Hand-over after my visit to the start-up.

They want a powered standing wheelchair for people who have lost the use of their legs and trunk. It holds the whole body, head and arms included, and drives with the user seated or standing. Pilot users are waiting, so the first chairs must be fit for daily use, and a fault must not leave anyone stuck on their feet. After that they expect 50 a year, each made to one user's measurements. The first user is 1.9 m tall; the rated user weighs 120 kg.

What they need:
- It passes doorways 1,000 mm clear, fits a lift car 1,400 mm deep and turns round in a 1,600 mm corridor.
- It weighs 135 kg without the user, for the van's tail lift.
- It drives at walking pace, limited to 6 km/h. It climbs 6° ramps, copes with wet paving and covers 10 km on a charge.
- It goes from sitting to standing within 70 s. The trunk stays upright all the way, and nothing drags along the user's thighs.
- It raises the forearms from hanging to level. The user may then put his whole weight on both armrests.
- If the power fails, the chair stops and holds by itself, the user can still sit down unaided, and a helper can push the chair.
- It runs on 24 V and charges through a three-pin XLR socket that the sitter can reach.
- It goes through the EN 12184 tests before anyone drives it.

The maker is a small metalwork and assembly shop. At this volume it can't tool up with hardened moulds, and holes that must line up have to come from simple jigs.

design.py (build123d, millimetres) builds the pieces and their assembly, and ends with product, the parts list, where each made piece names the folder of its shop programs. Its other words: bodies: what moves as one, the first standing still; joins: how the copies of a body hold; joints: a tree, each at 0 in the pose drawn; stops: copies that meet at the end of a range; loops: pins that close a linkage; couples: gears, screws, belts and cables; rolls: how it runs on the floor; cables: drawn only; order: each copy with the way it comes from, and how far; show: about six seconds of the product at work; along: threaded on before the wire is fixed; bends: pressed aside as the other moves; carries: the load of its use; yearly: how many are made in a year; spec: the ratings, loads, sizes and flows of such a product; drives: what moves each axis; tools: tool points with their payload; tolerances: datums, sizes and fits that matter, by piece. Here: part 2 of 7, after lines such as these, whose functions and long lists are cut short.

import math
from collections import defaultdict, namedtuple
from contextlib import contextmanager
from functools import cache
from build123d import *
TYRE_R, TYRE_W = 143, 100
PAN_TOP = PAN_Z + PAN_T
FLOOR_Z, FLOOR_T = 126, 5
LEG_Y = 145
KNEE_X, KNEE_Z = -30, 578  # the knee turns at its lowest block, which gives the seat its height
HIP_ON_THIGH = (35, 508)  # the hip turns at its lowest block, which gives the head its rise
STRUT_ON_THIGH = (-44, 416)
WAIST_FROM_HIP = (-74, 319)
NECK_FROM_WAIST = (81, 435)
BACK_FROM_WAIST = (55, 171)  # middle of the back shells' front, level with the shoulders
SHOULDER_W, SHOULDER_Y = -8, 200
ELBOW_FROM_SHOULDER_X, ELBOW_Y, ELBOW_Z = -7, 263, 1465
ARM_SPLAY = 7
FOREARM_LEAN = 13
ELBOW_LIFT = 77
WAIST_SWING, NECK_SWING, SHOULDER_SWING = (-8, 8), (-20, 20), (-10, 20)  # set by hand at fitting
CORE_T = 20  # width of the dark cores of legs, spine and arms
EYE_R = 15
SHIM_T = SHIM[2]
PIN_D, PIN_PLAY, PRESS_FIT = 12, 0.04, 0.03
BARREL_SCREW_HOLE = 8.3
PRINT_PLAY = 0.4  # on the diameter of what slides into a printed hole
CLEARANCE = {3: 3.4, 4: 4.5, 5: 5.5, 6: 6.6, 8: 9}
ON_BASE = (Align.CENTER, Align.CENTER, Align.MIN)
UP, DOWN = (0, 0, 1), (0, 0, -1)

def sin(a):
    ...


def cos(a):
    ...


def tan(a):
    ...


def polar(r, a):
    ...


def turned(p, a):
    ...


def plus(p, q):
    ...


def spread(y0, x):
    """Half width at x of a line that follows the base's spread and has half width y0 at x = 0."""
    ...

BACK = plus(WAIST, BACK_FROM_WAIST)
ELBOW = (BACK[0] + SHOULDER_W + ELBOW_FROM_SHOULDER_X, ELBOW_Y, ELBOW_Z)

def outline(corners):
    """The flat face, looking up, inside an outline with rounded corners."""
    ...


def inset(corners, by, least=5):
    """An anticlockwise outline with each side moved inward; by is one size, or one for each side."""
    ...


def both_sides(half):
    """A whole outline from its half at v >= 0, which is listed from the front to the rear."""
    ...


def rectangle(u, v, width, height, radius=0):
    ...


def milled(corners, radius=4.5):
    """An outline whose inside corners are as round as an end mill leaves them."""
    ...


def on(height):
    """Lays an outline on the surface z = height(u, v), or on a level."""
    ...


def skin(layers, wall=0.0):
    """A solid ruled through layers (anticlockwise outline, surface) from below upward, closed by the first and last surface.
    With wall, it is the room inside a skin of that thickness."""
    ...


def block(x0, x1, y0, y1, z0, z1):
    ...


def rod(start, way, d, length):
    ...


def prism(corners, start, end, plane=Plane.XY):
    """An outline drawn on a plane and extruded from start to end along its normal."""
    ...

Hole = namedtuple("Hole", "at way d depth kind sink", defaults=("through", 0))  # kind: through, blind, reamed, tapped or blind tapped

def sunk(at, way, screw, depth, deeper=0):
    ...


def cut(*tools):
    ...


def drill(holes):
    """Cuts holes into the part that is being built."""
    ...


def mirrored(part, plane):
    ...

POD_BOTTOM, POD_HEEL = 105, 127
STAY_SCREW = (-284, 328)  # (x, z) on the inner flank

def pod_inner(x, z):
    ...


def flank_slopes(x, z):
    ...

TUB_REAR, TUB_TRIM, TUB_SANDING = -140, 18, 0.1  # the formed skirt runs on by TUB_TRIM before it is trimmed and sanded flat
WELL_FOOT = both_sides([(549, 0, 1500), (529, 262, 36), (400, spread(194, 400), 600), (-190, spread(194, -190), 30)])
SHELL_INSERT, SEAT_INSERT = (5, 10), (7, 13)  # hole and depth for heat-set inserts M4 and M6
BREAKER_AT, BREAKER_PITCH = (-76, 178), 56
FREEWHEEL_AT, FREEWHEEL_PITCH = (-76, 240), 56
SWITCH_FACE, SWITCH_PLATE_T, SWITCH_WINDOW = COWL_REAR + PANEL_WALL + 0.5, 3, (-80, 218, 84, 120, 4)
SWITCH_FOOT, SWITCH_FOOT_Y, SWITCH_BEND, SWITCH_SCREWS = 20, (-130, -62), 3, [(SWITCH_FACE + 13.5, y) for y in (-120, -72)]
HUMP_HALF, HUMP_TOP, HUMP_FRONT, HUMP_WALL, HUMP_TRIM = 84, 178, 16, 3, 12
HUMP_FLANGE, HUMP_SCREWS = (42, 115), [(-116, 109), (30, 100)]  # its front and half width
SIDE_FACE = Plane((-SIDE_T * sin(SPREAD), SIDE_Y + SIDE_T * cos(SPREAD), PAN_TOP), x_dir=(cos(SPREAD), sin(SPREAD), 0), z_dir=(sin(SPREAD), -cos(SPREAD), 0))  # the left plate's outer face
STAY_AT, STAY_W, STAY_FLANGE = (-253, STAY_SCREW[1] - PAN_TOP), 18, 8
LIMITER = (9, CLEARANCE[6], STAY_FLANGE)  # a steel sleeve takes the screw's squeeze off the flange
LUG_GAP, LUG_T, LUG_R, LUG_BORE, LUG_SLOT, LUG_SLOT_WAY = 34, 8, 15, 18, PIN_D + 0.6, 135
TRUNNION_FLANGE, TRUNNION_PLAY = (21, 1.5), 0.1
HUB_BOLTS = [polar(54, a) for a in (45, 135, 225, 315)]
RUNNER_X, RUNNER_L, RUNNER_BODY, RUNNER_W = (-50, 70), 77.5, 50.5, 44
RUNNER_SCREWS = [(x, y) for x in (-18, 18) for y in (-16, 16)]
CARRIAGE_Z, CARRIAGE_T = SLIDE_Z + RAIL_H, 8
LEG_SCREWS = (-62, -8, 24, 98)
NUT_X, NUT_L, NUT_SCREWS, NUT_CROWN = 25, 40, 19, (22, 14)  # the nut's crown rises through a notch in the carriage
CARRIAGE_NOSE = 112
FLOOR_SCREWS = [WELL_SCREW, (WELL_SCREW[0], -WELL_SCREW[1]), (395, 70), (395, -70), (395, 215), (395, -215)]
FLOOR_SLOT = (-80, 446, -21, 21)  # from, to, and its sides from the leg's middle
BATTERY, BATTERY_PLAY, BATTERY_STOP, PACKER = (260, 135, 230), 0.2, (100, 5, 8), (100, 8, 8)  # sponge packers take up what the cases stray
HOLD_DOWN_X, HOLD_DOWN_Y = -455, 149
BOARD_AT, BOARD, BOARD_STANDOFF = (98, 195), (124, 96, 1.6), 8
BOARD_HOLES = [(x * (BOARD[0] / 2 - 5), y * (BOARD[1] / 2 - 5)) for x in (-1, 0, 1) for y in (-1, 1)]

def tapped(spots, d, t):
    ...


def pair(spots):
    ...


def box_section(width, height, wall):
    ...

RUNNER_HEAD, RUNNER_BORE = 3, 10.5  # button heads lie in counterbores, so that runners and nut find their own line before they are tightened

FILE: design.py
CARRIAGE_RUNNER_HOLES = [Hole((x, y, CARRIAGE_T - RUNNER_HEAD), DOWN, CLEARANCE[5], CARRIAGE_T - RUNNER_HEAD) for x, y in pair([(rx + dx, LEG_Y + dy) for rx in RUNNER_X for dx, dy in RUNNER_SCREWS])]
CARRIAGE_NUT_HOLES = [Hole((x, y, CARRIAGE_T - RUNNER_HEAD), DOWN, CLEARANCE[5], CARRIAGE_T - RUNNER_HEAD) for x, y in pair([(NUT_X + NUT_L / 2, NUT_SCREWS)])]
CARRIAGE_LEG_HOLES = [sunk((x, y, 0), UP, 6, CARRIAGE_T) for x, y in pair([(x, LEG_Y) for x in LEG_SCREWS])]
CARRIAGE_CABLE, GROMMET_D, GROMMET_BORE = (-3, LEG_Y - 16), 11, 7
CARRIAGE_HOLES = CARRIAGE_RUNNER_HOLES + CARRIAGE_NUT_HOLES + CARRIAGE_LEG_HOLES + [Hole((x, y, CARRIAGE_T), DOWN, GROMMET_D, CARRIAGE_T) for x, y in pair([CARRIAGE_CABLE])]


def make_foot_carriage():
    outer, inner, notch = LEG_Y + 24, LEG_Y - 30, NUT_CROWN[0] / 2 + 0.5
    with BuildPart() as plate:
        with BuildSketch():
            add(outline(both_sides([(CARRIAGE_NOSE, outer, 6), (-82, outer, 6), (-82, inner, 6), (NUT_X + 4, inner, 20), (NUT_X + 4, notch, 2), (NUT_X + NUT_L + 3, notch, 3)])))
            with Locations((68, 72), (68, -72)):
                RectangleRounded(44, 64, 12, mode=Mode.SUBTRACT)
        extrude(amount=CARRIAGE_T)
        cut(*[rod(hole.at, UP, RUNNER_BORE, RUNNER_HEAD) for hole in CARRIAGE_RUNNER_HOLES + CARRIAGE_NUT_HOLES])
        drill(CARRIAGE_HOLES)
    return plate.part


FLOOR_WINDOW, FLOOR_LAP, FLOOR_HATCH_T = (178, 0, 240, 60), 14, 2  # over the lead screw and its nut, for grease
FLOOR_HATCH_SCREWS = pair([(FLOOR_WINDOW[0] + k * FLOOR_WINDOW[2] / 2, (FLOOR_WINDOW[3] + FLOOR_LAP) / 2) for k in (-1, 0, 1)])
FLOOR_HATCH_HOLES = [Hole((x, y, FLOOR_HATCH_T), DOWN, CLEARANCE[4], FLOOR_HATCH_T) for x, y in FLOOR_HATCH_SCREWS]
FLOOR_HOLES = [Hole((x, y, FLOOR_T), DOWN, CLEARANCE[5], FLOOR_T) for x, y in FLOOR_SCREWS] + tapped(pair(HUMP_SCREWS) + FLOOR_HATCH_SCREWS, 4, FLOOR_T)


def make_floor():
    x0, x1, inner, outer = FLOOR_SLOT
    with BuildPart() as floor:
        with BuildSketch():
            add(outline(both_sides([*WELL_FOOT[:3], (TUB_REAR, spread(194, TUB_REAR), 2)])))
            with Locations(*pair([((x0 + x1) / 2, LEG_Y + (inner + outer) / 2)])):
                RectangleRounded(x1 - x0, outer - inner, 8, mode=Mode.SUBTRACT)
            with Locations((TUB_REAR, 0)):
                RectangleRounded(2 * (HUMP_FRONT + 10 - TUB_REAR), 2 * HUMP_HALF, 24, mode=Mode.SUBTRACT)  # under the motor's cover
            add(outline(rectangle(*FLOOR_WINDOW, 16)), mode=Mode.SUBTRACT)
        extrude(amount=FLOOR_T)
        drill(FLOOR_HOLES)
    return floor.part


def make_floor_hatch():
    return plate(inset(rectangle(*FLOOR_WINDOW, 0), -FLOOR_LAP), FLOOR_HATCH_T, FLOOR_HATCH_HOLES)


HOLD_DOWN = (25, 10)
HOLD_DOWN_HOLES = [Hole((0, side * HOLD_DOWN_Y, HOLD_DOWN[1]), DOWN, CLEARANCE[6], HOLD_DOWN[1]) for side in (1, -1)]
SWITCH_PLATE_HOLES = tapped([plus(spot, turned((0, side * pitch / 2), turn)) for spot, pitch, turn in ((BREAKER_AT, BREAKER_PITCH, 90), (FREEWHEEL_AT, FREEWHEEL_PITCH, 0)) for side in (1, -1)], 4, SWITCH_PLATE_T)
SWITCH_FOOT_HOLES = [Hole((y, PAN_TOP + SWITCH_PLATE_T, x - SWITCH_FACE), (0, -1, 0), CLEARANCE[5], SWITCH_PLATE_T) for x, y in SWITCH_SCREWS]
SWITCH_PLATE_SIDES = [(SWITCH_FOOT_Y[1], 130, 10), (-38, 154, 10), (-38, 280, 6), (-114, 280, 6), (SWITCH_FOOT_Y[0], 154, 30)]
SWITCH_PLATE_WINDOWS = [rectangle(*BREAKER_AT, 36, 22, 6), rectangle(*FREEWHEEL_AT, 41, 37, 2)]


def make_battery_stop():
    """Welded only on the side away from the battery."""
    with BuildPart() as bar:
        Box(*BATTERY_STOP, align=ON_BASE)
    return bar.part


def make_switch_plate():
    """Lies as (y, z), with its foot folded forward. It leaves the left battery's way free."""
    t, knee = SWITCH_PLATE_T, PAN_TOP + 10
    foot = [(knee, 0), (PAN_TOP, 0, SWITCH_BEND + t), (PAN_TOP, SWITCH_FOOT), (PAN_TOP + t, SWITCH_FOOT), (PAN_TOP + t, t, SWITCH_BEND), (knee, t)]
    with BuildPart() as bracket:
        add(plate([*((y, knee) for y in SWITCH_FOOT_Y), *SWITCH_PLATE_SIDES], t, SWITCH_PLATE_HOLES, SWITCH_PLATE_WINDOWS))
        add(prism(foot, *SWITCH_FOOT_Y, Plane.YZ))
        drill(SWITCH_FOOT_HOLES)
    return bracket.part


def make_battery_clamp():
    """Of laminate, so that it cannot short the posts."""
    with BuildPart() as bar:
        Box(HOLD_DOWN[0], 2 * HOLD_DOWN_Y + 20, HOLD_DOWN[1], align=ON_BASE)
        drill(HOLD_DOWN_HOLES)
    return bar.part


def ring(outer, bore, length):
    with BuildPart() as piece:
        with BuildSketch():
            Circle(outer / 2)
            Circle(bore / 2, mode=Mode.SUBTRACT)
        extrude(amount=length)
    return piece.part


RIVET_NUT_HEAD = 1.5
FLOOR_SPACER = (12, 6, FLOOR_Z - PAN_TOP)  # outside, bore, length
POD_SPACER = (12, 7, POD_BOTTOM - RIVET_NUT_HEAD - PAN_TOP)


def make_floor_spacer():
    return ring(*FLOOR_SPACER)


def make_floor_post():
    """Welded to the pan; it props the floor beside the legs' slots."""
    return ring(*FLOOR_SPACER)


def make_pod_spacer():
    return ring(*POD_SPACER)


def flank_plane(side):
    """Touches a pod's inner flank at its stay's screw, and looks toward the chair's middle."""
    (x, z), (along, upward) = STAY_SCREW, flank_slopes(*STAY_SCREW)
    return Plane((x, side * pod_inner(x, z), z), x_dir=(1, side * along, 0), z_dir=(along, -side, upward))


@cache
def make_left_pod_stay():
    """Ties the top of a pod to the side plate."""
    (s, h), half, flank = STAY_AT, STAY_W / 2, flank_plane(1)
    with BuildPart() as stay:
        add(SIDE_FACE * block(s - half, s + half, h - half, h + half, -80, 0))
        cut(flank * block(-60, 60, -30, 30, -40, RIVET_NUT_HEAD + 2))
        add(flank * prism([(-12, -12, 6), (37, -12, 3), (37, 12, 3), (-12, 12, 6)], RIVET_NUT_HEAD, RIVET_NUT_HEAD + STAY_FLANGE))
        cut(flank * rod((0, 0, 0), UP, LIMITER[0] + PRINT_PLAY, 2 * STAY_FLANGE), SIDE_FACE * rod((s, h, 0), DOWN, *SEAT_INSERT))
    return stay.part


def make_right_pod_stay():
    return mirrored(make_left_pod_stay(), Plane.XZ)


TRUNNION_BUSH = [(PIN_D / 2, 0), (TRUNNION_FLANGE[0] / 2, 0), (TRUNNION_FLANGE[0] / 2, TRUNNION_FLANGE[1]), ((LUG_BORE - PIN_PLAY) / 2, TRUNNION_FLANGE[1]),
                 ((LUG_BORE - PIN_PLAY) / 2, TRUNNION_FLANGE[1] + LUG_T - 0.5), (LUG_BORE / 2 - 0.5, TRUNNION_FLANGE[1] + LUG_T), (PIN_D / 2, TRUNNION_FLANGE[1] + LUG_T)]


def make_trunnion_bush():
    """Bonded into its lug; a circlip on the trunnion lies against its flange."""
    return turned_piece(TRUNNION_BUSH)


def make_control_board():
    with BuildPart() as board:
        with BuildSketch():
            RectangleRounded(BOARD[0], BOARD[1], 3)
            with Locations(*BOARD_HOLES):
                Circle(1.6, mode=Mode.SUBTRACT)
        extrude(amount=BOARD[2])
    return board.part


# ---------------------------------------------------------------- wheel hub; z runs outward from its bracket
MOTOR_OD, MOTOR_STACK, MOTOR_LEN, MOTOR_GAP_D, MOTOR_GAP, MOTOR_BORE, MOTOR_RIM, MOTOR_SLOTS = 85, 23, 34, 63, 0.6, 51, 2.2, 18
STACK_Z = 19
HUB_RATIO = 25
HOUSING_L, HOUSING_FLOOR, HOUSING_FLANGE_D, HOUSING_FLANGE_T = 72, 11, 122, 9
WHEEL_BEARING = (100, 125, 13)  # 61820, clearance C3 for its tight outer ring
ROTOR_BEARING = (15, 32, 9)  # 6002
WHEEL_BEARING_Z = (HOUSING_FLOOR, HOUSING_L - WHEEL_BEARING[2])
REDUCER_Z, REDUCER_FLANGE, OUTPUT_Z = 52, 6, 83
REDUCER_SCREWS = [polar(46.3, a) for a in range(0, 360, 60)]
OUTPUT_SCREWS = [polar(25, a) for a in (0, 90, 180, 270)]
SLEEVE_OD, SLEEVE_FLANGE_D, SLEEVE_FLANGE_T = 141, 176, 10
SLEEVE_SCREWS = [polar(66.5, a) for a in range(30, 360, 60)]
DRIVE_PLATE_T = 5
WHEEL_MID = 54.5
RIM_T, RIM_R, RIM_DRUM, RIM_FLARE = 3, 107, 38, 8.5
RIM_SCREWS = [polar(80, a) for a in range(0, 360, 60)]
CLIP_R, CLIP_HOLE, CLIP_ROOM, CLIP_HOOK, CLIP_ANGLES = 93, 8, 11, 0.8, (30, 150, 270)
DISC_R, DISC_FACE_R, DISC_BEADS = 112, 88, 20
BRAKE_OD, BRAKE_L, BRAKE_FLANGE, BRAKE_DISC, BRAKE_HUB = 87, 42.3, 6, 6, 24
BRAKE_SCREWS = [polar(36, a) for a in (30, 150, 270)]
SHAFT_END_D, SHAFT_FROM, SHAFT_TO = 14, -38, 80
KEY, KEY_L, KEY_SEAT, KEY_Z = 5, 12, 3, (-15, 71)  # DIN 6885 A
SHAFT_PLAY, SEAT_TIGHT = 0.02, 0.02
SLEEVE_TIGHT, HOUSING_PLAY = 0.06, 0.06  # aluminium outgrows the wheel bearings' steel: the outer rings stay tight to 60 C, the inner ones are bonded with play
REDUCER_PLAY = 0.03  # the reducer slides over the rotor's far bearing and is bonded to it
LEAD_TURNS, LEAD_LEAN = (-15, 0, 15), 32
LEAD_WAYS = [Hole((*polar(51.4, 90 + a), -4), (*polar(-sin(LEAD_LEAN), 90 + a), cos(LEAD_LEAN)), 8, 23, "blind") for a in LEAD_TURNS]  # one for each phase, potted


def turned_piece(profile, holes=()):
    with BuildPart() as piece:
        with BuildSketch(Plane.XZ):
            add(outline(profile))
        revolve(axis=Axis.Z)
        drill(holes)
    return piece.part


HOUSING_SEAT = (WHEEL_BEARING[0] - HOUSING_PLAY) / 2
HOUSING_PROFILE = [(ROTOR_BEARING[1] / 2 + 0.5, 0), (HOUSING_FLANGE_D / 2 - 0.5, 0), (HOUSING_FLANGE_D / 2, 0.5), (HOUSING_FLANGE_D / 2, HOUSING_FLANGE_T), (53.5, HOUSING_FLANGE_T), (53.5, HOUSING_FLOOR),
                   (HOUSING_SEAT, HOUSING_FLOOR), (HOUSING_SEAT, HOUSING_L - 0.5), (HOUSING_SEAT - 0.5, HOUSING_L), (MOTOR_OD / 2 + 0.5, HOUSING_L), (MOTOR_OD / 2 + 0.025, HOUSING_L - 0.5),
                   (MOTOR_OD / 2 + 0.025, STACK_Z), (MOTOR_OD / 2 - 1.2, STACK_Z), (MOTOR_OD / 2 - 1.2, HOUSING_FLOOR), (14, HOUSING_FLOOR), (14, ROTOR_BEARING[2]), (ROTOR_BEARING[1] / 2, ROTOR_BEARING[2]), (ROTOR_BEARING[1] / 2, 0.5)]
HOUSING_HOLES = [Hole((x, y, 0), UP, 6, HOUSING_FLANGE_T + 2, "tapped") for x, y in HUB_BOLTS] + [Hole((x, y, 0), UP, 4, HOUSING_FLOOR, "tapped") for x, y in BRAKE_SCREWS]
HOUSING_HOLES += [Hole((x, y, HOUSING_L), DOWN, 4, 12, "blind tapped") for x, y in REDUCER_SCREWS] + LEAD_WAYS


def make_hub_housing():
    return turned_piece(HOUSING_PROFILE, HOUSING_HOLES)


SLEEVE_SEAT, SLEEVE_WEB = (WHEEL_BEARING[1] - SLEEVE_TIGHT) / 2, WHEEL_MID - RIM_T
SLEEVE_PROFILE = [(SLEEVE_SEAT + 0.5, HOUSING_FLOOR), (SLEEVE_OD / 2, HOUSING_FLOOR), (SLEEVE_OD / 2, SLEEVE_WEB - SLEEVE_FLANGE_T), (SLEEVE_FLANGE_D / 2, SLEEVE_WEB - SLEEVE_FLANGE_T), (SLEEVE_FLANGE_D / 2, SLEEVE_WEB),
                  (SLEEVE_OD / 2, SLEEVE_WEB), (SLEEVE_OD / 2, OUTPUT_Z - 0.5), (SLEEVE_OD / 2 - 0.5, OUTPUT_Z), (SLEEVE_SEAT + 0.5, OUTPUT_Z), (SLEEVE_SEAT, OUTPUT_Z - 0.5), (SLEEVE_SEAT, WHEEL_BEARING_Z[1]),
                  (SLEEVE_SEAT - 3, WHEEL_BEARING_Z[1]), (SLEEVE_SEAT - 3, HOUSING_FLOOR + WHEEL_BEARING[2]), (SLEEVE_SEAT, HOUSING_FLOOR + WHEEL_BEARING[2]), (SLEEVE_SEAT, HOUSING_FLOOR + 0.5)]
SLEEVE_HOLES = [Hole((x, y, SLEEVE_WEB), DOWN, 6, SLEEVE_FLANGE_T, "tapped") for x, y in RIM_SCREWS] + [Hole((x, y, OUTPUT_Z), DOWN, 4, 9, "blind tapped") for x, y in SLEEVE_SCREWS]


def make_hub_sleeve():
    return turned_piece(SLEEVE_PROFILE, SLEEVE_HOLES)


SHAFT_END_R, JOURNAL_R, ROTOR_SEAT_R = (SHAFT_END_D - SHAFT_PLAY) / 2, ROTOR_BEARING[0] / 2, (MOTOR_BORE - 0.03) / 2
SHAFT_PROFILE = [(0, SHAFT_FROM), (SHAFT_END_R - 0.5, SHAFT_FROM), (SHAFT_END_R, SHAFT_FROM + 0.5), (SHAFT_END_R, -0.5), (JOURNAL_R, 0), (JOURNAL_R, ROTOR_BEARING[2]), (9.5, ROTOR_BEARING[2]), (9.5, STACK_Z - 5), (27, STACK_Z - 5),
                 (27, STACK_Z - 2), (ROTOR_SEAT_R, STACK_Z - 2), (ROTOR_SEAT_R, STACK_Z + MOTOR_STACK - 0.5), (ROTOR_SEAT_R - 0.5, STACK_Z + MOTOR_STACK), (9.5, STACK_Z + MOTOR_STACK), (9.5, REDUCER_Z), (JOURNAL_R, REDUCER_Z),
                 (JOURNAL_R, REDUCER_Z + ROTOR_BEARING[2]), (SHAFT_END_R, REDUCER_Z + ROTOR_BEARING[2] + 0.5), (SHAFT_END_R, SHAFT_TO - 0.5), (SHAFT_END_R - 0.5, SHAFT_TO), (0, SHAFT_TO)]


def make_rotor_shaft():
    with BuildPart() as shaft:
        add(turned_piece(SHAFT_PROFILE))
        with BuildSketch(Plane.YZ.offset(SHAFT_END_D / 2 - KEY_SEAT)):
            with Locations(*[(0, z) for z in KEY_Z]):
                SlotOverall(KEY_L, KEY, rotation=90)
        extrude(amount=KEY, mode=Mode.SUBTRACT)
    return shaft.part


DRIVE_PLATE_HOLES = [Hole((x, y, DRIVE_PLATE_T), DOWN, CLEARANCE[d], DRIVE_PLATE_T) for d, spots in ((6, OUTPUT_SCREWS), (4, SLEEVE_SCREWS)) for x, y in spots]


def make_drive_plate():
    with BuildPart() as plate:
        Cylinder(SLEEVE_OD / 2, DRIVE_PLATE_T, align=ON_BASE)
        drill(DRIVE_PLATE_HOLES)
    return plate.part


RIM_BORE = SLEEVE_OD + 0.5
RIM_OUTSIDE = [(RIM_R, 0, 8), (RIM_R, RIM_DRUM, 5), (RIM_R + RIM_FLARE, RIM_DRUM + RIM_FLARE)]
RIM_INSIDE = [(RIM_R - RIM_T, RIM_T, 5), (RIM_R - RIM_T, RIM_DRUM + RIM_T * tan(22.5), 8), plus(RIM_OUTSIDE[-1], polar(RIM_T, 135))]
RIM_HOLES = [Hole((x, y, RIM_T), DOWN, CLEARANCE[6], RIM_T) for x, y in RIM_SCREWS] + [Hole((*polar(CLIP_R, a + turn), RIM_T), DOWN, d, RIM_T) for turn, d in ((0, CLIP_HOLE), (60, CLIP_ROOM)) for a in CLIP_ANGLES]


def make_rim_half():
    return turned_piece([(RIM_BORE / 2, 0), *RIM_OUTSIDE, *reversed(RIM_INSIDE), (RIM_BORE / 2, RIM_T)], RIM_HOLES)


def make_wheel_disc():
    """z runs outward from the wheel's middle."""
    face, seat = TYRE_W / 2, RIM_INSIDE[1][1] - RIM_INSIDE[1][0] + 0.1
    with BuildPart() as disc:
        with BuildSketch(Plane.XZ):
            add(outline([(0, face - 2.5), (DISC_FACE_R - 2, face - 3.5), (DISC_FACE_R + 7, face - 9), (106.5, face - 9 + 0.9), (DISC_R, DISC_R + seat), (DISC_R, face - 0.5), (DISC_R - 2, face - 0.5), (104, face - 5.5), (DISC_FACE_R + 8, face - 6), (DISC_FACE_R, face - 1), (0, face)]))
        revolve(axis=Axis.Z)
        with BuildPart(mode=Mode.PRIVATE) as bead:
            with BuildSketch():
                Ellipse(13, 6)
                split(bisect_by=Plane.XZ, keep=Keep.BOTTOM)
            revolve(axis=Axis.X)
            cut(block(-15, 15, -8, 8, -7, -0.8))
        with Locations((0, 0, face - 5.6)), PolarLocations(DISC_FACE_R + 7, DISC_BEADS):
            add(bead.part)
        out, hook, catch = CLIP_R + 3.4, CLIP_R + CLIP_HOLE / 2 + CLIP_HOOK, -0.1  # sprung legs hook behind the outer rim half, and are freed through the inner one
        leg = [(out - 3, catch - 5), (out - 1, catch - 5), (hook, catch - 1), (hook, catch), (out, catch), (out, face - 7), (out - 4, face - 7), (out - 3, 20)]
        add([prism(leg, -1.8, 1.8, Plane.XZ).moved(Rot(0, 0, a)) for a in CLIP_ANGLES])
    return disc.part


# ---------------------------------------------------------------- legs and thigh frame; plates lie as (w, v)
BAR_H, BAR_T = 30, 6  # flat bar of all blocks, ribs and battens
BUSH = (12, 14, 15)
LEG_FRONT, LEG_REAR, ANKLE_REAR, LEG_TAPER = 16, -12, -18, (-170, -260)  # deeper low down, where the struts' thrust bends it most
LEG_SOLE = CARRIAGE_Z + CARRIAGE_T - KNEE_Z
FOOT_HEEL, FOOT_TOE, FOOT_BEAM_H = -45, 270, 22
CALF_BARS_V, ANKLE_BLOCKS_V = (-138, -248), (-356, -398)
ANCHOR_SCREWS = (-14, 14)  # along a core, for each bar that holds a band
FOOT_PLATE_W, FOOT_SCREWS_W = 168, (90, 220)
LEG_OUTLINE = [(FOOT_HEEL, LEG_SOLE), (FOOT_TOE - 20, LEG_SOLE), (FOOT_TOE, LEG_SOLE + FOOT_BEAM_H - 8, 4), (FOOT_TOE, LEG_SOLE + FOOT_BEAM_H), (LEG_FRONT, LEG_SOLE + FOOT_BEAM_H, 15), (LEG_FRONT, -40, 30),
               (EYE_R - 1, EYE_R - 1, EYE_R - 1), (1 - EYE_R, EYE_R - 1, EYE_R - 1), (1 - EYE_R, -20, 30), (LEG_REAR, -40, 30), (LEG_REAR, LEG_TAPER[0], 300), (ANKLE_REAR, LEG_TAPER[1], 300),
               (ANKLE_REAR, LEG_SOLE + 70, 90), (FOOT_HEEL, LEG_SOLE + 20, 8)]


def edge_tap(w, v, way, d, depth, kind="blind tapped", t=CORE_T):
    return Hole((w, v, t / 2), (*way, 0), d, depth, kind)


def drilled(spots, d, t):
    return [Hole((x, y, t), DOWN, d, t) for x, y in spots]


def reamed(spots, d, t):
    return [Hole((x, y, t), DOWN, d, t, "reamed") for x, y in spots]


LEG_HOLES = reamed([(0, 0)], BUSH[1], CORE_T) + [edge_tap(LEG_FRONT, v, (-1, 0), 5, 12) for v in CALF_BARS_V[1:] + ANKLE_BLOCKS_V]
LEG_HOLES += [edge_tap(LEG_FRONT, CALF_BARS_V[0] + v, (-1, 0), 6, 12) for v in ANCHOR_SCREWS]
LEG_HOLES += [edge_tap(x - KNEE_X, LEG_SOLE, (0, 1), 6, 14) for x in LEG_SCREWS] + [edge_tap(w, LEG_SOLE + FOOT_BEAM_H, (0, -1), 5, 12) for w in FOOT_SCREWS_W]


def plate(corners, t, holes=(), windows=()):
    with BuildPart() as piece:
        with BuildSketch():
            add(outline(corners))
            for window in windows:
                add(outline(window), mode=Mode.SUBTRACT)
        extrude(amount=t)
        drill(holes)
    return piece.part


def make_leg():
    return plate(LEG_OUTLINE, CORE_T, LEG_HOLES)


SOLE = [(-126, -34, 34), (-20, -38, 300), (70, -52, 120), (140, -34, 40), (140, 34, 40), (70, 52, 120), (-20, 38, 300), (-126, 34, 34)]
SOLE_T, TREAD_IN, TREAD_T = 9, 8, 1.5  # the tread stands a step above the sole's rim


def make_foot_plate():
    """z = 0 is the top of the leg's foot beam."""
    top = lambda x, y: SOLE_T + y * y / 260 + 5 * cos((x + 30) * 1.3) ** 2
    with BuildPart() as sole:
        add(skin([(inset(SOLE, 12), on(-9)), (SOLE, on(lambda x, y: top(x, y) - 8)), (inset(SOLE, 3), on(top))]))
        add(skin([(inset(SOLE, TREAD_IN - 2), on(lambda x, y: top(x, y) - 2)), (inset(SOLE, TREAD_IN + 1), on(lambda x, y: top(x, y) + TREAD_T))]))
        cut(block(-150, FOOT_TOE - FOOT_PLATE_W + 1, -CORE_T / 2 - 0.3, CORE_T / 2 + 0.3, -10, 0))
        for w in FOOT_SCREWS_W:
            cut(rod((w - FOOT_PLATE_W, 0, 6), UP, 11, 20))
            cut(rod((w - FOOT_PLATE_W, 0, 0), UP, CLEARANCE[5], 7))
    return sole.part


KNEE_BARREL = (-26, 52)
KNEE_T, KNEE_GAP = 8, CORE_T + 1.2  # the play takes up what the welded frame and the legs stray
CROSS_TUBE = (30, 20, 3)  # along the thigh, deep, wall
KNEE_TUBE, STRUT_TUBE = (1, 200), (-22, STRUT_ON_THIGH[1])
KNEE_TUBE_HALF, STRUT_TUBE_HALF = LEG_Y + KNEE_GAP / 2 + KNEE_T + 1, 130
KNEE_END = KNEE_TUBE[1] - CROSS_TUBE[0] / 2
KNEE_FRONT = 13  # the seat slides over it

KNEE_OUTLINE = [(-15, -15, 14), (15, -15, 14), (KNEE_FRONT, 40, 200), (KNEE_FRONT, 114), (11, 122), (11, KNEE_END), (-9, KNEE_END), (-9, 126, 20), (-2, 104), (-43, 72, 10), (-45, 42, 10)]
KNEE_WINDOW = [(2, 24, 3), (2, 80, 3), (-9, 66, 6), (-9, 42, 6)]
KNEE_HOLES = reamed([(0, 0)], PIN_D, KNEE_T) + [Hole((*KNEE_BARREL, KNEE_T), DOWN, 8.5, KNEE_T)]
KNEE_BLOCK_L = 46


def facet(a, b, share=0.5):
    """The middle of a block on the side a to b of an anticlockwise outline, and the angle of its outward normal."""
    return (a[0] + (b[0] - a[0]) * share, a[1] + (b[1] - a[1]) * share), math.degrees(math.atan2(a[0] - b[0], b[1] - a[1]))


KNEE_BLOCKS = [((KNEE_FRONT, 58), 0), ((KNEE_FRONT, 98), 0), ((11, 140), 0), facet(*KNEE_OUTLINE[8:10], 0.46), facet(KNEE_OUTLINE[10], KNEE_OUTLINE[0], 0.2)]


def make_knee_cheek():
    return plate(KNEE_OUTLINE, KNEE_T, KNEE_HOLES, [KNEE_WINDOW])


def flat_bar(length, holes=()):
    with BuildPart() as bar:
        Box(length, BAR_H, BAR_T, align=ON_BASE)
        drill(holes)
    return bar.part


def make_knee_block():
    return flat_bar(KNEE_BLOCK_L)


SEAT_SCREWS = [(136, KNEE_TUBE[1])]  # (u, v)
SEAT_TAB, SEAT_TAB_L = (49, 380), 60
KNEE_TUBE_HOLES = [Hole((side * u, 0, CROSS_TUBE[1] / 2), DOWN, CLEARANCE[6], CROSS_TUBE[1]) for u, _ in SEAT_SCREWS for side in (1, -1)]
SEAT_TAB_HOLES = [Hole((BAR_H / 2 - SEAT_TAB_L / 2 - 6, 0, BAR_T), DOWN, CLEARANCE[6], BAR_T)]


def cross_tube(half, holes=()):
    with BuildPart() as tube:
        with BuildSketch(Plane.YZ):
            add(box_section(*CROSS_TUBE))
        extrude(amount=half, both=True)
        drill(holes)
    return tube.part


def make_knee_tube():
    return cross_tube(KNEE_TUBE_HALF, KNEE_TUBE_HOLES)


def make_strut_tube():
    return cross_tube(STRUT_TUBE_HALF)


def make_seat_tab():
    return flat_bar(SEAT_TAB_L, SEAT_TAB_HOLES)


EAR_T, EAR_GAP, EAR_R = 5, 22, 12
EAR_HOLES = reamed([(0, 0)], PIN_D, EAR_T)


def make_strut_ear():
    root = STRUT_TUBE[0] - CROSS_TUBE[1] / 2 - STRUT_ON_THIGH[0]
    return plate([(-EAR_R, -EAR_R, EAR_R), (root, -CROSS_TUBE[0] / 2), (root, CROSS_TUBE[0] / 2), (-EAR_R, EAR_R, EAR_R)], EAR_T, EAR_HOLES)


SPINE_PITCH, BLOCK_W = 49, 62
TAIL_T, TAIL_GAP, TAIL_BLOCKS, TAIL_FROM, TAIL_W = 5, 2 * CORE_T + 1, 8, 126, 58
TAIL_EDGE = [(-54 + (v - 345) ** 2 / 1250, v) for v in range(TAIL_FROM + SPINE_PITCH * TAIL_BLOCKS, TAIL_FROM - 1, -SPINE_PITCH)]
HIP_BASE, HIP_CRANK_R, HIP_CRANK_ANGLE = (10, 234), 46, 231  # the hip actuator's pins
CRANK_PIN, CRANK_EYE_R = (10, 8), 10  # its middle lies captive between the hip cheeks, its ends in them
HIP_CRANK = polar(HIP_CRANK_R, HIP_CRANK_ANGLE)


def tube_gap(centre):
    w, v, half_w, half_v = *centre, CROSS_TUBE[1] / 2 + 0.2, CROSS_TUBE[0] / 2 + 0.2
    return [(w + half_w, v - half_v), (w - half_w, v - half_v), (w - half_w, v + half_v), (w + half_w, v + half_v)]


TAIL_TOE, TAIL_BACK, TAIL_NECK = [(2, TAIL_FROM, 4), (11.2, 170, 20)], [(13, 266, 20), (13, 480, 3)], [plus(HIP_ON_THIGH, (14, v)) + (13,) for v in (-8, 14)]
TAIL_OUTLINE = [*TAIL_EDGE, *TAIL_TOE, *tube_gap(KNEE_TUBE), *[plus(HIP_BASE, (13, v)) + (10,) for v in (-10, 10)], *TAIL_BACK, *TAIL_NECK]
# The spine's blocks run on between the thighs. They lie 20 mm under the cushions' top, in a channel that leaves the tailbone free
SEAT_BLOCKS = [facet(*TAIL_TOE, 0.48), *[((TAIL_BACK[0][0], v), 0) for v in (410, 448)]]
TAIL_HOLES = reamed([HIP_ON_THIGH, HIP_BASE], PIN_D, TAIL_T) + [edge_tap(*spot, polar(-1, angle), 3, 6, t=TAIL_T) for spot, angle in SEAT_BLOCKS]
SEAT_BLOCK_HOLES = [sunk((side * (TAIL_GAP + TAIL_T) / 2, 0, BAR_T), DOWN, 3, BAR_T) for side in (1, -1)]


def make_tail_cheek():
    return plate(TAIL_OUTLINE, TAIL_T, TAIL_HOLES, [tube_gap(STRUT_TUBE)])


def make_tail_block():
    return flat_bar(TAIL_W)


def make_seat_block():
    """Its edges are rounded by tumbling."""
    return flat_bar(FRONT_BLOCK_L, SEAT_BLOCK_HOLES)


# ---------------------------------------------------------------- spine; each core lies as (x, z) about its lower pivot
CORE_DEEP, BLOCK_WEB, BLOCK_H = 28, 6, 31
CHEEK_T = 10
LINK_GRIP = CORE_T + 2 * (SHIM_T + CHEEK_T)
HIP_BARREL, HIP_DOWEL = (-35, 77), (-9, 97)
LUMBAR_FRONT, LUMBAR_MID = 1, 214
LUMBAR_STATIONS = [126 + SPINE_PITCH * k for k in range(4)]
HIP_BLOCKS_Z = (50, 88)
BACK_FRONT = BACK_FROM_WAIST[0] - BAR_T
BACK_STATIONS = [BACK_FROM_WAIST[1] + SPINE_PITCH * k for k in range(-2, 4)]
STOP_FACE, STOP_CORNER, STOP_WAY = 19, 9, 247  # a hand-set joint ends where a corner of its eye meets a face


def stop_face(pivot):
    return [plus(pivot, turned((STOP_FACE, side * (STOP_CORNER + 2)), STOP_WAY)) for side in (1, -1)]


def stop_corners(swing, way=STOP_WAY):
    return [turned((STOP_FACE, -STOP_CORNER), way - swing[1]), turned((STOP_FACE, STOP_CORNER), way - swing[0])]


DOG_LEG_DOWELS = [(-11, -26), (9, -48)]
DOG_LEG = [(16, -6, 13), (8, 17, 13), (-13, 13, 13), (-25, -22, 6), (7, -59, 6), (21, -47, 6), (-3, -20, 4)]
DOG_LEG_HOLES = drilled([(0, 0)], BARREL_SCREW_HOLE, CHEEK_T) + reamed(DOG_LEG_DOWELS, 6, CHEEK_T)


def make_link_cheek():
    return plate(DOG_LEG, CHEEK_T, DOG_LEG_HOLES)


# The waist bears the user's push on both armrests, so a second screw clamps it 40 mm from the pivot, in a slot of the back core
WAIST_CLAMP_R, WAIST_CLAMP_WAY, WAIST_DOWELS = 40, 35, [(-12, -27), (20, -53)]
WAIST_CLAMP = polar(WAIST_CLAMP_R, WAIST_CLAMP_WAY)
WAIST_CHEEK = [(-25, -24, 8), (18, -68, 8), (35, -51, 8), (11, -22, 8), (18, -5, 10), (54, 16, 12), (37, 43, 12), (-14, 13, 14)]
WAIST_CHEEK_HOLES = drilled([(0, 0)], BARREL_SCREW_HOLE, CHEEK_T) + reamed(WAIST_DOWELS, 8, CHEEK_T)
WAIST_CLAMP_HOLES = {"Left": tapped([WAIST_CLAMP], 8, CHEEK_T), "Right": [sunk((*WAIST_CLAMP, CHEEK_T), DOWN, 8, CHEEK_T)]}


def make_right_waist_cheek():
    return plate(WAIST_CHEEK, CHEEK_T, WAIST_CHEEK_HOLES + WAIST_CLAMP_HOLES["Right"])


def make_left_waist_cheek():
    return plate(WAIST_CHEEK, CHEEK_T, WAIST_CHEEK_HOLES + WAIST_CLAMP_HOLES["Left"])


HIP_CHEEK = [*[plus(HIP_CRANK, turned((CRANK_EYE_R, side * CRANK_EYE_R), HIP_CRANK_ANGLE)) + (CRANK_EYE_R,) for side in (-1, 1)], (16, -12, 13), (11, 17, 8), (-20, 20, 8), (-22, 60, 8), (-14, 82, 8), (0, 86, 4), (0, 108, 4), (-46, 98, 12), (-56, 66, 12), (-38, 22, 30)]
HIP_CHEEK_HOLES = reamed([(0, 0)], PIN_D + 0.1, CHEEK_T) + reamed([HIP_CRANK], CRANK_PIN[1], CHEEK_T) + reamed([HIP_DOWEL], 6, CHEEK_T) + drilled([HIP_BARREL], BARREL_SCREW_HOLE, CHEEK_T)


def make_hip_cheek():
    return plate(HIP_CHEEK, CHEEK_T, HIP_CHEEK_HOLES)


def through_core(front, z, way=(-1, 0)):
    return Hole((front, z, CORE_T / 2), (*way, 0), CLEARANCE[5], CORE_DEEP)


LUMBAR_REAR = LUMBAR_FRONT - CORE_DEEP
YOKE_H = 44  # of the shoulder yoke and the waist bar
LUMBAR_TOP = LUMBAR_STATIONS[3] + YOKE_H / 2
LUMBAR_OUTLINE = milled([(-14, -14, 13), (14, -14, 13), (14, 10, 13), (LUMBAR_FRONT, 30, 10), (LUMBAR_FRONT, LUMBAR_TOP, 3), (LUMBAR_REAR, LUMBAR_TOP, 3), (LUMBAR_REAR, 282, 8), (-58, 284, 8), *stop_face(WAIST_FROM_HIP),
                         (-101, 289, 8), (-64, 251, 10), (LUMBAR_REAR, 249, 8), (LUMBAR_REAR, 104, 6), (-50, 90, 14), (-50, 62, 14), (LUMBAR_REAR, 50, 8), (LUMBAR_REAR, 34, 20), (-21, 10, 13)])
LUMBAR_HOLES = reamed([(0, 0)], BUSH[1], CORE_T) + drilled([HIP_BARREL], BARREL_SCREW_HOLE, CORE_T) + reamed([HIP_DOWEL], 6, CORE_T) + reamed([plus(WAIST_FROM_HIP, p) for p in WAIST_DOWELS], 8, CORE_T)
LUMBAR_HOLES += [through_core(LUMBAR_FRONT, z) for z in LUMBAR_STATIONS[:3]] + [edge_tap(LUMBAR_FRONT, z, (-1, 0), 5, 12) for z in HIP_BLOCKS_Z]
LUMBAR_HOLES += [edge_tap(LUMBAR_FRONT, LUMBAR_STATIONS[3] + v, (-1, 0), 6, 15) for v in ANCHOR_SCREWS]


def make_lumbar_core():
    return plate(LUMBAR_OUTLINE, CORE_T, LUMBAR_HOLES)


NAPE_FROM, NAPE_LEAN, NAPE_STATION, NAPE_TOP = (BACK_FRONT, 338), 53, 34, (112, 397)
NAPE_AT = plus(NAPE_FROM, polar(NAPE_STATION, 90 - NAPE_LEAN))
NAPE_REAR = plus(NAPE_FROM, (-CORE_DEEP, CORE_DEEP * tan(NAPE_LEAN / 2)))
BACK_OUTLINE = milled([*stop_corners(WAIST_SWING), (15, -10, 10), (BACK_FRONT, 4, 10), NAPE_FROM, (NAPE_TOP[0], NAPE_FROM[1] + (NAPE_TOP[0] - BACK_FRONT) / tan(NAPE_LEAN)), (NAPE_TOP[0], 409, 3),
                       *stop_face(NECK_FROM_WAIST), (58, 408, 5), plus(NAPE_REAR, polar(69, 90 - NAPE_LEAN)), NAPE_REAR, (BACK_FRONT - CORE_DEEP, 46, 12), (-15, 15, 14)])
BACK_HOLES = drilled([(0, 0)], BARREL_SCREW_HOLE, CORE_T) + reamed([plus(NECK_FROM_WAIST, p) for p in DOG_LEG_DOWELS], 6, CORE_T) + [through_core(BACK_FRONT, z) for z in BACK_STATIONS if z != BACK_FROM_WAIST[1]]
BACK_HOLES += [through_core(*NAPE_AT, polar(1, 180 - NAPE_LEAN)), edge_tap(*NAPE_TOP, (-1, 0), 5, 12)]
YOKE_SCREWS = (-12, 12)
KEYED_T, KEYED_DEEP, KEYED_L, KEYED_CUTTER = 19, 10, YOKE_H + 2, 12  # the rolled plate's flanks are milled to size where the yoke straddles them
KEYED_AT = (BACK_FRONT, BACK_FROM_WAIST[1], CORE_T / 2)
BACK_HOLES += [edge_tap(BACK_FRONT, BACK_FROM_WAIST[1] + v, (-1, 0), 8, 16) for v in YOKE_SCREWS] + [edge_tap(BACK_FRONT - CORE_DEEP, BACK_FROM_WAIST[1], (1, 0), 5, 12)]


def waist_slot():
    low, high = WAIST_SWING
    return SlotArc(CenterArc((0, 0), WAIST_CLAMP_R, WAIST_CLAMP_WAY - high, high - low, mode=Mode.PRIVATE), CLEARANCE[8], mode=Mode.PRIVATE)


def make_back_core():
    with BuildPart() as core:
        with BuildSketch():
            add(outline(BACK_OUTLINE))
            add(waist_slot(), mode=Mode.SUBTRACT)
        extrude(amount=CORE_T)
        with BuildSketch(Plane(KEYED_AT, x_dir=(0, 1, 0), z_dir=(1, 0, 0))):
            with GridLocations(0, KEYED_T + KEYED_CUTTER, 1, 2):
                SlotCenterToCenter(KEYED_L, KEYED_CUTTER)
        extrude(amount=-KEYED_DEEP, mode=Mode.SUBTRACT)
        drill(BACK_HOLES)
    return core.part


HEAD_FRONT, HEAD_DEEP, HEAD_RIBS_Z, HEAD_BLOCK_Z = 41, 14, (70, 120), 17
HEAD_OUTLINE = milled([*stop_corners(NECK_SWING), (20, -2, 6), (HEAD_FRONT, 0, 2), (HEAD_FRONT, 134, 3), (HEAD_FRONT - HEAD_DEEP, 134, 3), (HEAD_FRONT - HEAD_DEEP, 30, 8), (-14, 15, 14)])
HEAD_HOLES = drilled([(0, 0)], BARREL_SCREW_HOLE, CORE_T) + [sunk((HEAD_FRONT, z, CORE_T / 2), (-1, 0, 0), 5, HEAD_DEEP) for z in HEAD_RIBS_Z] + [edge_tap(HEAD_FRONT, HEAD_BLOCK_Z, (-1, 0), 5, 12)]


def make_head_core():
    return plate(HEAD_OUTLINE, CORE_T, HEAD_HOLES)


# A spine block is cut from an extrusion; y runs backward from the core's front.
BLOCK_SLOT = CORE_T / 2 + 0.25
BLOCK_SECTION = [(-BLOCK_W / 2, 0, 1), (-BLOCK_SLOT, 0), (-BLOCK_SLOT, CORE_DEEP), (BLOCK_SLOT, CORE_DEEP), (BLOCK_SLOT, 0), (BLOCK_W / 2, 0, 1), (BLOCK_W / 2 - 1, CORE_DEEP + BLOCK_WEB, 2), (1 - BLOCK_W / 2, CORE_DEEP + BLOCK_WEB, 2)]
BLOCK_VOIDS = [[(side * 14, 4, 3), (side * 26.5, 4, 3), (side * 26, CORE_DEEP + 2, 3), (side * 14, CORE_DEEP + 2, 3)] for side in (1, -1)]  # cable ways; their edges are tumbled round
BLOCK_HOLES = [Hole((0, CORE_DEEP, BLOCK_H / 2), (0, 1, 0), 5, BLOCK_WEB, "tapped")]


def make_spine_block():
    return plate(BLOCK_SECTION, BLOCK_H, BLOCK_HOLES, BLOCK_VOIDS)


FRONT_BLOCK_L, RIB_L, RIB_SCREWS, CUFF_L, CUFF_SCREW = 56, 212, (52, 98), 60, 24  # a rib's screws lie on both sides of where the back presses
MIDDLE_HOLE = [sunk((0, 0, BAR_T), DOWN, 5, BAR_T)]
RIB_HOLES = MIDDLE_HOLE + [sunk((side * u, 0, BAR_T), DOWN, 4, BAR_T) for u in RIB_SCREWS for side in (1, -1)]
CUFF_END_HOLES = [Hole((side * CUFF_SCREW, 0, BAR_T), DOWN, CLEARANCE[4], BAR_T) for side in (1, -1)]
CUFF_HOLES = MIDDLE_HOLE + CUFF_END_HOLES


def make_front_block():
    return flat_bar(FRONT_BLOCK_L, MIDDLE_HOLE)


def make_rib():
    return flat_bar(RIB_L, RIB_HOLES)


def make_cuff_bar():
    return flat_bar(CUFF_L, CUFF_HOLES)


# Each end of a band that carries the user is squeezed onto metal by a clamp and two screws
WEBBING_W, BAND_CLAMP, CLAMP_SCREWS = 50, (22, 4), (-13, 13)
CHEST_SCREW, WAIST_SCREW, THIGH_SCREW, SHIN_SCREW = 170, 140, 67.5, 36
BAND_CLAMP_HOLES = [sunk((0, v, BAND_CLAMP[1]), DOWN, 5, BAND_CLAMP[1]) for v in CLAMP_SCREWS]
SHIN_BAR = rectangle(0, 0, 2 * SHIN_SCREW + 12, WEBBING_W, 6)
SHIN_BAR_HOLES = [sunk((0, v, BAR_T), DOWN, 6, BAR_T) for v in ANCHOR_SCREWS] + [sunk(hole.at, DOWN, 4, BAR_T) for hole in CUFF_END_HOLES]
SHIN_BAR_HOLES += tapped([(side * SHIN_SCREW, v) for side in (1, -1) for v in CLAMP_SCREWS], 5, BAR_T)


def make_band_clamp():
    """Its edges are rounded by tumbling, to spare the webbing."""
    return plate(rectangle(0, 0, BAND_CLAMP[0], WEBBING_W, 3), BAND_CLAMP[1], BAND_CLAMP_HOLES)


def make_shin_bar():
    return plate(SHIN_BAR, BAR_T, SHIN_BAR_HOLES)


# The shoulder yoke, the waist bar and the head ribs lie level, as (w, u).
YOKE_FRONT, YOKE_REAR, YOKE_WING_REAR, YOKE_BAND_W, YOKE_EYE_FROM, YOKE_CORNER = 6, -15, -9, 8, 180, 5.5
YOKE_SEATS = [(u, 0, YOKE_REAR) for u in (56, 90)]  # where a shell is screwed on: u, and w of the bar's front and rear
YOKE_OUTLINE = milled(both_sides([(YOKE_FRONT, 34, 2), (0, 39), (0, 110, 30), (YOKE_BAND_W, 146, 10), (YOKE_BAND_W, YOKE_EYE_FROM + 1, 6), *[plus((SHOULDER_W, SHOULDER_Y), p) for p in stop_corners(SHOULDER_SWING, 90)],
                                  (SHOULDER_W - 12, SHOULDER_Y - 12, 10), (YOKE_WING_REAR, 166, 10), (YOKE_WING_REAR, 146, 10), (YOKE_REAR, 110, 30)]), YOKE_CORNER)
YOKE_SLOT = KEYED_T + 0.05  # it straddles the back core, which keys it against one arm's load
WAIST_BAND_W, WAIST_BAR_END = 15, 147
WAIST_SEATS = [(RIB_SCREWS[0], 0, -12), (RIB_SCREWS[1], 8, -BAR_T)]
WAIST_OUTLINE = milled(both_sides([(YOKE_FRONT, 30, 4), (0, 39), (0, 60, 10), (8, 88, 10), (8, 107, 10), (WAIST_BAND_W, 123, 6), (WAIST_BAND_W, WAIST_BAR_END, 1), (7, WAIST_BAR_END, 1),
                                   (-BAR_T, 110, 6), (-BAR_T, 88, 10), (-12, 66, 10), (-12, 24, 4), (-BAR_T, 14)]), YOKE_CORNER)


def core_screws(screw=6, spots=ANCHOR_SCREWS):
    return [sunk((YOKE_FRONT, 0, YOKE_H / 2 + v), (-1, 0, 0), screw, YOKE_FRONT + BAR_T) for v in spots]


def shell_screws(seats):
    return [sunk((front, side * u, YOKE_H / 2), (-1, 0, 0), 4, front - rear) for u, front, rear in seats for side in (1, -1)]


def clamp_threads(w, u, depth):
    return [Hole((w, side * u, YOKE_H / 2 + v), (-1, 0, 0), 5, depth, "tapped") for side in (1, -1) for v in CLAMP_SCREWS]


YOKE_HOLES = drilled(pair([(SHOULDER_W, SHOULDER_Y)]), BARREL_SCREW_HOLE, (YOKE_H + CORE_T) / 2) + core_screws(8, YOKE_SCREWS) + shell_screws(YOKE_SEATS) + clamp_threads(YOKE_BAND_W, CHEST_SCREW, 21)
WAIST_HOLES = core_screws() + shell_screws(WAIST_SEATS) + clamp_threads(WAIST_BAND_W, WAIST_SCREW, 12)


def make_shoulder_yoke():
    """Tall enough for the armrests' twist; its eyes are as thick as a core."""
    step = (YOKE_H - CORE_T) / 2
    with BuildPart() as yoke:
        with BuildSketch():
            add(outline(YOKE_OUTLINE))
        extrude(amount=YOKE_H)
        cut(*[block(-40, 40, side * YOKE_EYE_FROM, side * (SHOULDER_Y + 40), z, z + step) for side in (1, -1) for z in (0, YOKE_H - step)])
        cut(block(YOKE_REAR - 1, -BAR_T, -YOKE_SLOT / 2, YOKE_SLOT / 2, 0, YOKE_H))
        drill(YOKE_HOLES)
    return yoke.part


def make_waist_bar():
    return plate(WAIST_OUTLINE, YOKE_H, WAIST_HOLES)


HEAD_SHELL_AT, HEAD_SHELL_YAW, HEAD_SCREW, HEAD_WING, HEAD_RIB_T = (9, 30), 43, 26, 36, 8  # from the head core's rear


def head_wing(u, w):
    return plus(HEAD_SHELL_AT, turned((w, u), -90 + HEAD_SHELL_YAW))


HEAD_RIB_OUTLINE = both_sides([(0, head_wing(0, 0)[1] - HEAD_SHELL_AT[0] * tan(HEAD_SHELL_YAW), 4), head_wing(HEAD_WING, 0), head_wing(HEAD_WING, -HEAD_RIB_T), (-HEAD_RIB_T, head_wing(0, -HEAD_RIB_T)[1] - (head_wing(0, -HEAD_RIB_T)[0] + HEAD_RIB_T) * tan(HEAD_SHELL_YAW), 4)])
HEAD_RIB_HOLES = [edge_tap(0, 0, (-1, 0), 5, HEAD_RIB_T, "tapped")]
HEAD_RIB_HOLES += [sunk((head_wing(HEAD_SCREW, 0)[0], side * head_wing(HEAD_SCREW, 0)[1], CORE_T / 2), (-sin(HEAD_SHELL_YAW), side * cos(HEAD_SHELL_YAW), 0), 4, HEAD_RIB_T) for side in (1, -1)]


def make_head_rib():
    return plate(HEAD_RIB_OUTLINE, CORE_T, HEAD_RIB_HOLES)


CAP_D, CAP_L, CAP_FLOOR = 28, 14, 4
CAP_PROFILE = [(4.25, 0), (CAP_D / 2, 0), (CAP_D / 2, CAP_L - 1.5), (CAP_D / 2 - 1.5, CAP_L), (7, CAP_L), (7, CAP_FLOOR), (4.25, CAP_FLOOR)]
CAP_NUT_PROFILE = [(4, 0), *CAP_PROFILE[1:4], (4, CAP_L)]
KNEE_SPACER = (30, 9, KNEE_GAP)
CIRCLIP_GROOVE, CIRCLIP_PLAY = (11.5, 1.1), 0.4  # DIN 471, 12 x 1


def make_barrel_cap():
    return turned_piece(CAP_PROFILE)


def make_barrel_nut():
    return turned_piece(CAP_NUT_PROFILE)


def make_knee_spacer():
    return ring(*KNEE_SPACER)


def shouldered(middle, length, end, end_length, bore=0):
    """The half section of a pin or hub whose ends are thinner than its middle; z = 0 is its centre."""
    tip = length / 2 + end_length
    half = [(middle / 2, length / 2 - 0.3), (middle / 2 - 0.3, length / 2), (end / 2, length / 2), (end / 2, tip - 0.4), (end / 2 - 0.4, tip), (bore / 2, tip)]
    return [(r, -z) for r, z in reversed(half)] + half


CRANK_PIN_PROFILE = shouldered(CRANK_PIN[0], CORE_T - 0.1, CRANK_PIN[1] + SEAT_TIGHT, CHEEK_T)


def make_crank_pin():
    return turned_piece(CRANK_PIN_PROFILE)


def pin_profile(grip, land):
    """The land under its head is pressed into the first cheek, so that the pin turns only in its bush or eye."""
    r, tight, (groove, width) = (PIN_D - PIN_PLAY) / 2, (PIN_D + PRESS_FIT) / 2, CIRCLIP_GROOVE
    clip = grip + CIRCLIP_PLAY
    end = clip + width + 2.5
    return [(0, -2.5), (8.5, -2.5), (9, -2), (9, 0), (tight, 0), (tight, land - 0.8), (r, land - 0.3), (r, clip), (groove / 2, clip), (groove / 2, clip + width), (r, clip + width), (r, end - 0.8), (r - 0.8, end), (0, end)]


KNEE_GRIP, HIP_GRIP = KNEE_GAP + 2 * KNEE_T, TAIL_GAP + 2 * TAIL_T
KNEE_PIN, FRAME_PIN, STRUT_PIN = pin_profile(KNEE_GRIP, KNEE_T), pin_profile(HIP_GRIP, TAIL_T), pin_profile(HIP_GRIP, (HIP_GRIP - EAR_GAP) / 2)


def make_knee_pin():
    return turned_piece(KNEE_PIN)


def make_frame_pin():
    """For the hip and its actuator's foot; of quenched and tempered bar, for the bending between the tail cheeks."""
    return turned_piece(FRAME_PIN)


def make_strut_pin():
    return turned_piece(STRUT_PIN)


# ---------------------------------------------------------------- arms, about the elbow
BONE_REAR, BONE_FRONT, BONE_TOP = CORE_T / 2 - ELBOW_FROM_SHOULDER_X, 33, 130
SLOT_W, SLOT_FROM, ELBOW_BARREL_V, LINK_PIVOT = -4, -118, 22, (28, -56)
ELBOW_PIVOT, ELBOW_BARREL = (turned((SLOT_W, v), FOREARM_LEAN) for v in (SLOT_FROM, ELBOW_BARREL_V))
LINK_L, LINK_T, BONE_EYE_R = math.dist(LINK_PIVOT, ELBOW_BARREL), 6, 11
UPPER_ARM_BAR_V, FORK_SCREWS_V, ELBOW_BLOCKS_V = 79, (94, 117), (18, -18)
BONE_OUTLINE = milled([*[plus(ELBOW_PIVOT, (side * BONE_EYE_R, -BONE_EYE_R)) + (BONE_EYE_R,) for side in (-1, 1)], plus(LINK_PIVOT, (12, 6)) + (12,), (BONE_FRONT, -37, 10), (BONE_FRONT, BONE_TOP, 3), (BONE_REAR, BONE_TOP, 3), (BONE_REAR, -30, 40)])
BONE_HOLES = reamed([ELBOW_PIVOT, LINK_PIVOT], BUSH[1], CORE_T)
BONE_HOLES += [edge_tap(BONE_REAR, v, (1, 0), d, BONE_FRONT - BONE_REAR, "tapped") for d, spots in ((5, (UPPER_ARM_BAR_V, *ELBOW_BLOCKS_V)), (6, FORK_SCREWS_V)) for v in spots]


def barrel_reach(lift):
    """From the pin along the slot to the barrel, with the forearm lifted by this angle."""
    off, along = turned((LINK_PIVOT[0] - ELBOW_PIVOT[0], LINK_PIVOT[1] - ELBOW_PIVOT[1]), -FOREARM_LEAN - lift)
    return along + math.sqrt(LINK_L**2 - off**2)


ELBOW_STROKE = barrel_reach(0) - barrel_reach(ELBOW_LIFT)


def make_upper_arm_bone():
    return plate(BONE_OUTLINE, CORE_T, BONE_HOLES)


FORK_SPOTS = [(ELBOW[1] - v * sin(ARM_SPLAY) - SHOULDER_Y, ELBOW[2] + v * cos(ARM_SPLAY) - BACK[1]) for v in FORK_SCREWS_V]  # (u, z) from the shoulder
FORK_HALF, FORK_SLOT = CORE_T / 2 + CHEEK_T, CORE_T / 2 + SHIM_T + 0.03  # the screw springs this play shut
FORK_OUTLINE = [(-13, -FORK_HALF, 2), (61, -FORK_HALF, 5), (56, FORK_HALF, 5), (-13, FORK_HALF, 2), (-13, FORK_SLOT), (STOP_FACE, FORK_SLOT), (STOP_FACE, -FORK_SLOT), (-13, -FORK_SLOT)]
FORK_HOLES = [sunk((u, z, 0), UP, 6, CORE_T) for u, z in FORK_SPOTS] + [Hole((0, FORK_HALF, CORE_T / 2), (0, -1, 0), BARREL_SCREW_HOLE, 2 * FORK_HALF)]


@cache
def make_left_shoulder_fork():
    return plate(FORK_OUTLINE, CORE_T, FORK_HOLES)


def make_right_shoulder_fork():
    return mirrored(make_left_shoulder_fork(), Plane.YZ)


LINK_GAP, LINK_PIN_END, LINK_HUB = CORE_T + 0.4, 10, (24, 18)
LINK_SPAN = LINK_GAP + 2 * LINK_T
LINK_OUTLINE = [(-10, -10, 10), (LINK_L + 13, -13, 13), (LINK_L + 13, 13, 13), (-10, 10, 10)]
LINK_HOLES = reamed([(0, 0)], LINK_PIN_END, LINK_T) + reamed([(LINK_L, 0)], LINK_HUB[1], LINK_T)
LINK_PIN_PROFILE = shouldered(PIN_D - PIN_PLAY, LINK_GAP, LINK_PIN_END + PRESS_FIT, LINK_T)
LINK_HUB_PROFILE = shouldered(LINK_HUB[0], LINK_GAP, LINK_HUB[1] + PRESS_FIT, LINK_T, BUSH[1])
FOREARM_T, FOREARM_GAP = 5, LINK_SPAN + 0.6
ELBOW_SLEEVE = (PIN_D - PIN_PLAY, 8.5, FOREARM_GAP)
SHOE, SHOE_BORE, SHOE_TIGHT, SHOE_PLAY = (24, 16, FOREARM_T), 8, 0.04, 0.08
SHOE_HOLES = reamed([(0, 0)], SHOE_BORE, SHOE[2])
ELBOW_PIN_L = FOREARM_GAP - 0.2
ELBOW_PIN_PROFILE = shouldered(PIN_D - PIN_PLAY, ELBOW_PIN_L, SHOE_BORE + SHOE_TIGHT, SHOE[2])
FOREARM_FRONT, FOREARM_REAR, FOREARM_BARS_V, FOREARM_SCREW, FOREARM_BAR_T, FOREARM_BAR_FROM = 16, -21, (-170, -262), 27, 3, -102
FOREARM_END, WRIST_BLOCK = -332, (22, 20)  # the frame runs on past the actuator, to a block that takes the wrist tube: its height and length
GUARD_T, GUARD_END = 1, -166  # a sheet outside each cheek shuts its slot against fingers
ELBOW_NOSE_V, NOSE_BLOCK, NOSE_SCREWS = -140, 24, (-11, 11)  # the actuator's nose is screwed between the cheeks
FOREARM_HEEL = [(FOREARM_FRONT, -10, 30), (SLOT_W + 13, ELBOW_BARREL_V + 13, 13), (SLOT_W - 13, ELBOW_BARREL_V + 13, 13), (FOREARM_REAR + 3, -124, 20), (FOREARM_REAR, -138, 20)]
FOREARM_OUTLINE = [(2, FOREARM_END, 3), (FOREARM_FRONT, FOREARM_END), *FOREARM_HEEL, (FOREARM_REAR, -170, 30)]
GUARD_OUTLINE = [(FOREARM_REAR, GUARD_END, 3), (FOREARM_FRONT, GUARD_END, 3), *FOREARM_HEEL]
FOREARM_SLOT = rectangle(SLOT_W, SLOT_FROM + ELBOW_STROKE / 2, SHOE[1] + SHOE_PLAY, ELBOW_STROKE + SHOE[0] + 10, 3.2)
NOSE_HOLES = drilled([(SLOT_W + w, ELBOW_NOSE_V - NOSE_BLOCK / 2) for w in NOSE_SCREWS], CLEARANCE[5], FOREARM_T)
FOREARM_HOLES = drilled([(SLOT_W, ELBOW_BARREL_V)], 8.5, FOREARM_T) + NOSE_HOLES
FOREARM_BAR_HOLES = drilled([(side * FOREARM_SCREW, v) for v in FOREARM_BARS_V for side in (1, -1)], CLEARANCE[4], FOREARM_BAR_T)
FOREARM_HALF, FOREARM_WING = FOREARM_GAP / 2 + FOREARM_T, FOREARM_SCREW + 5


def make_elbow_link():
    return plate(LINK_OUTLINE, LINK_T, LINK_HOLES)


def make_link_pin():
    return turned_piece(LINK_PIN_PROFILE)


def make_link_hub():
    return turned_piece(LINK_HUB_PROFILE)


def make_elbow_sleeve():
    return ring(*ELBOW_SLEEVE)


def make_elbow_pin():
    return turned_piece(ELBOW_PIN_PROFILE)


def make_elbow_shoe():
    return plate(rectangle(0, 0, *SHOE[:2]), SHOE[2], SHOE_HOLES)


def make_forearm_cheek():
    return plate(FOREARM_OUTLINE, FOREARM_T, FOREARM_HOLES, [FOREARM_SLOT])


def make_elbow_guard():
    return plate(GUARD_OUTLINE, GUARD_T, [hole._replace(at=(*hole.at[:2], GUARD_T), depth=GUARD_T) for hole in FOREARM_HOLES])
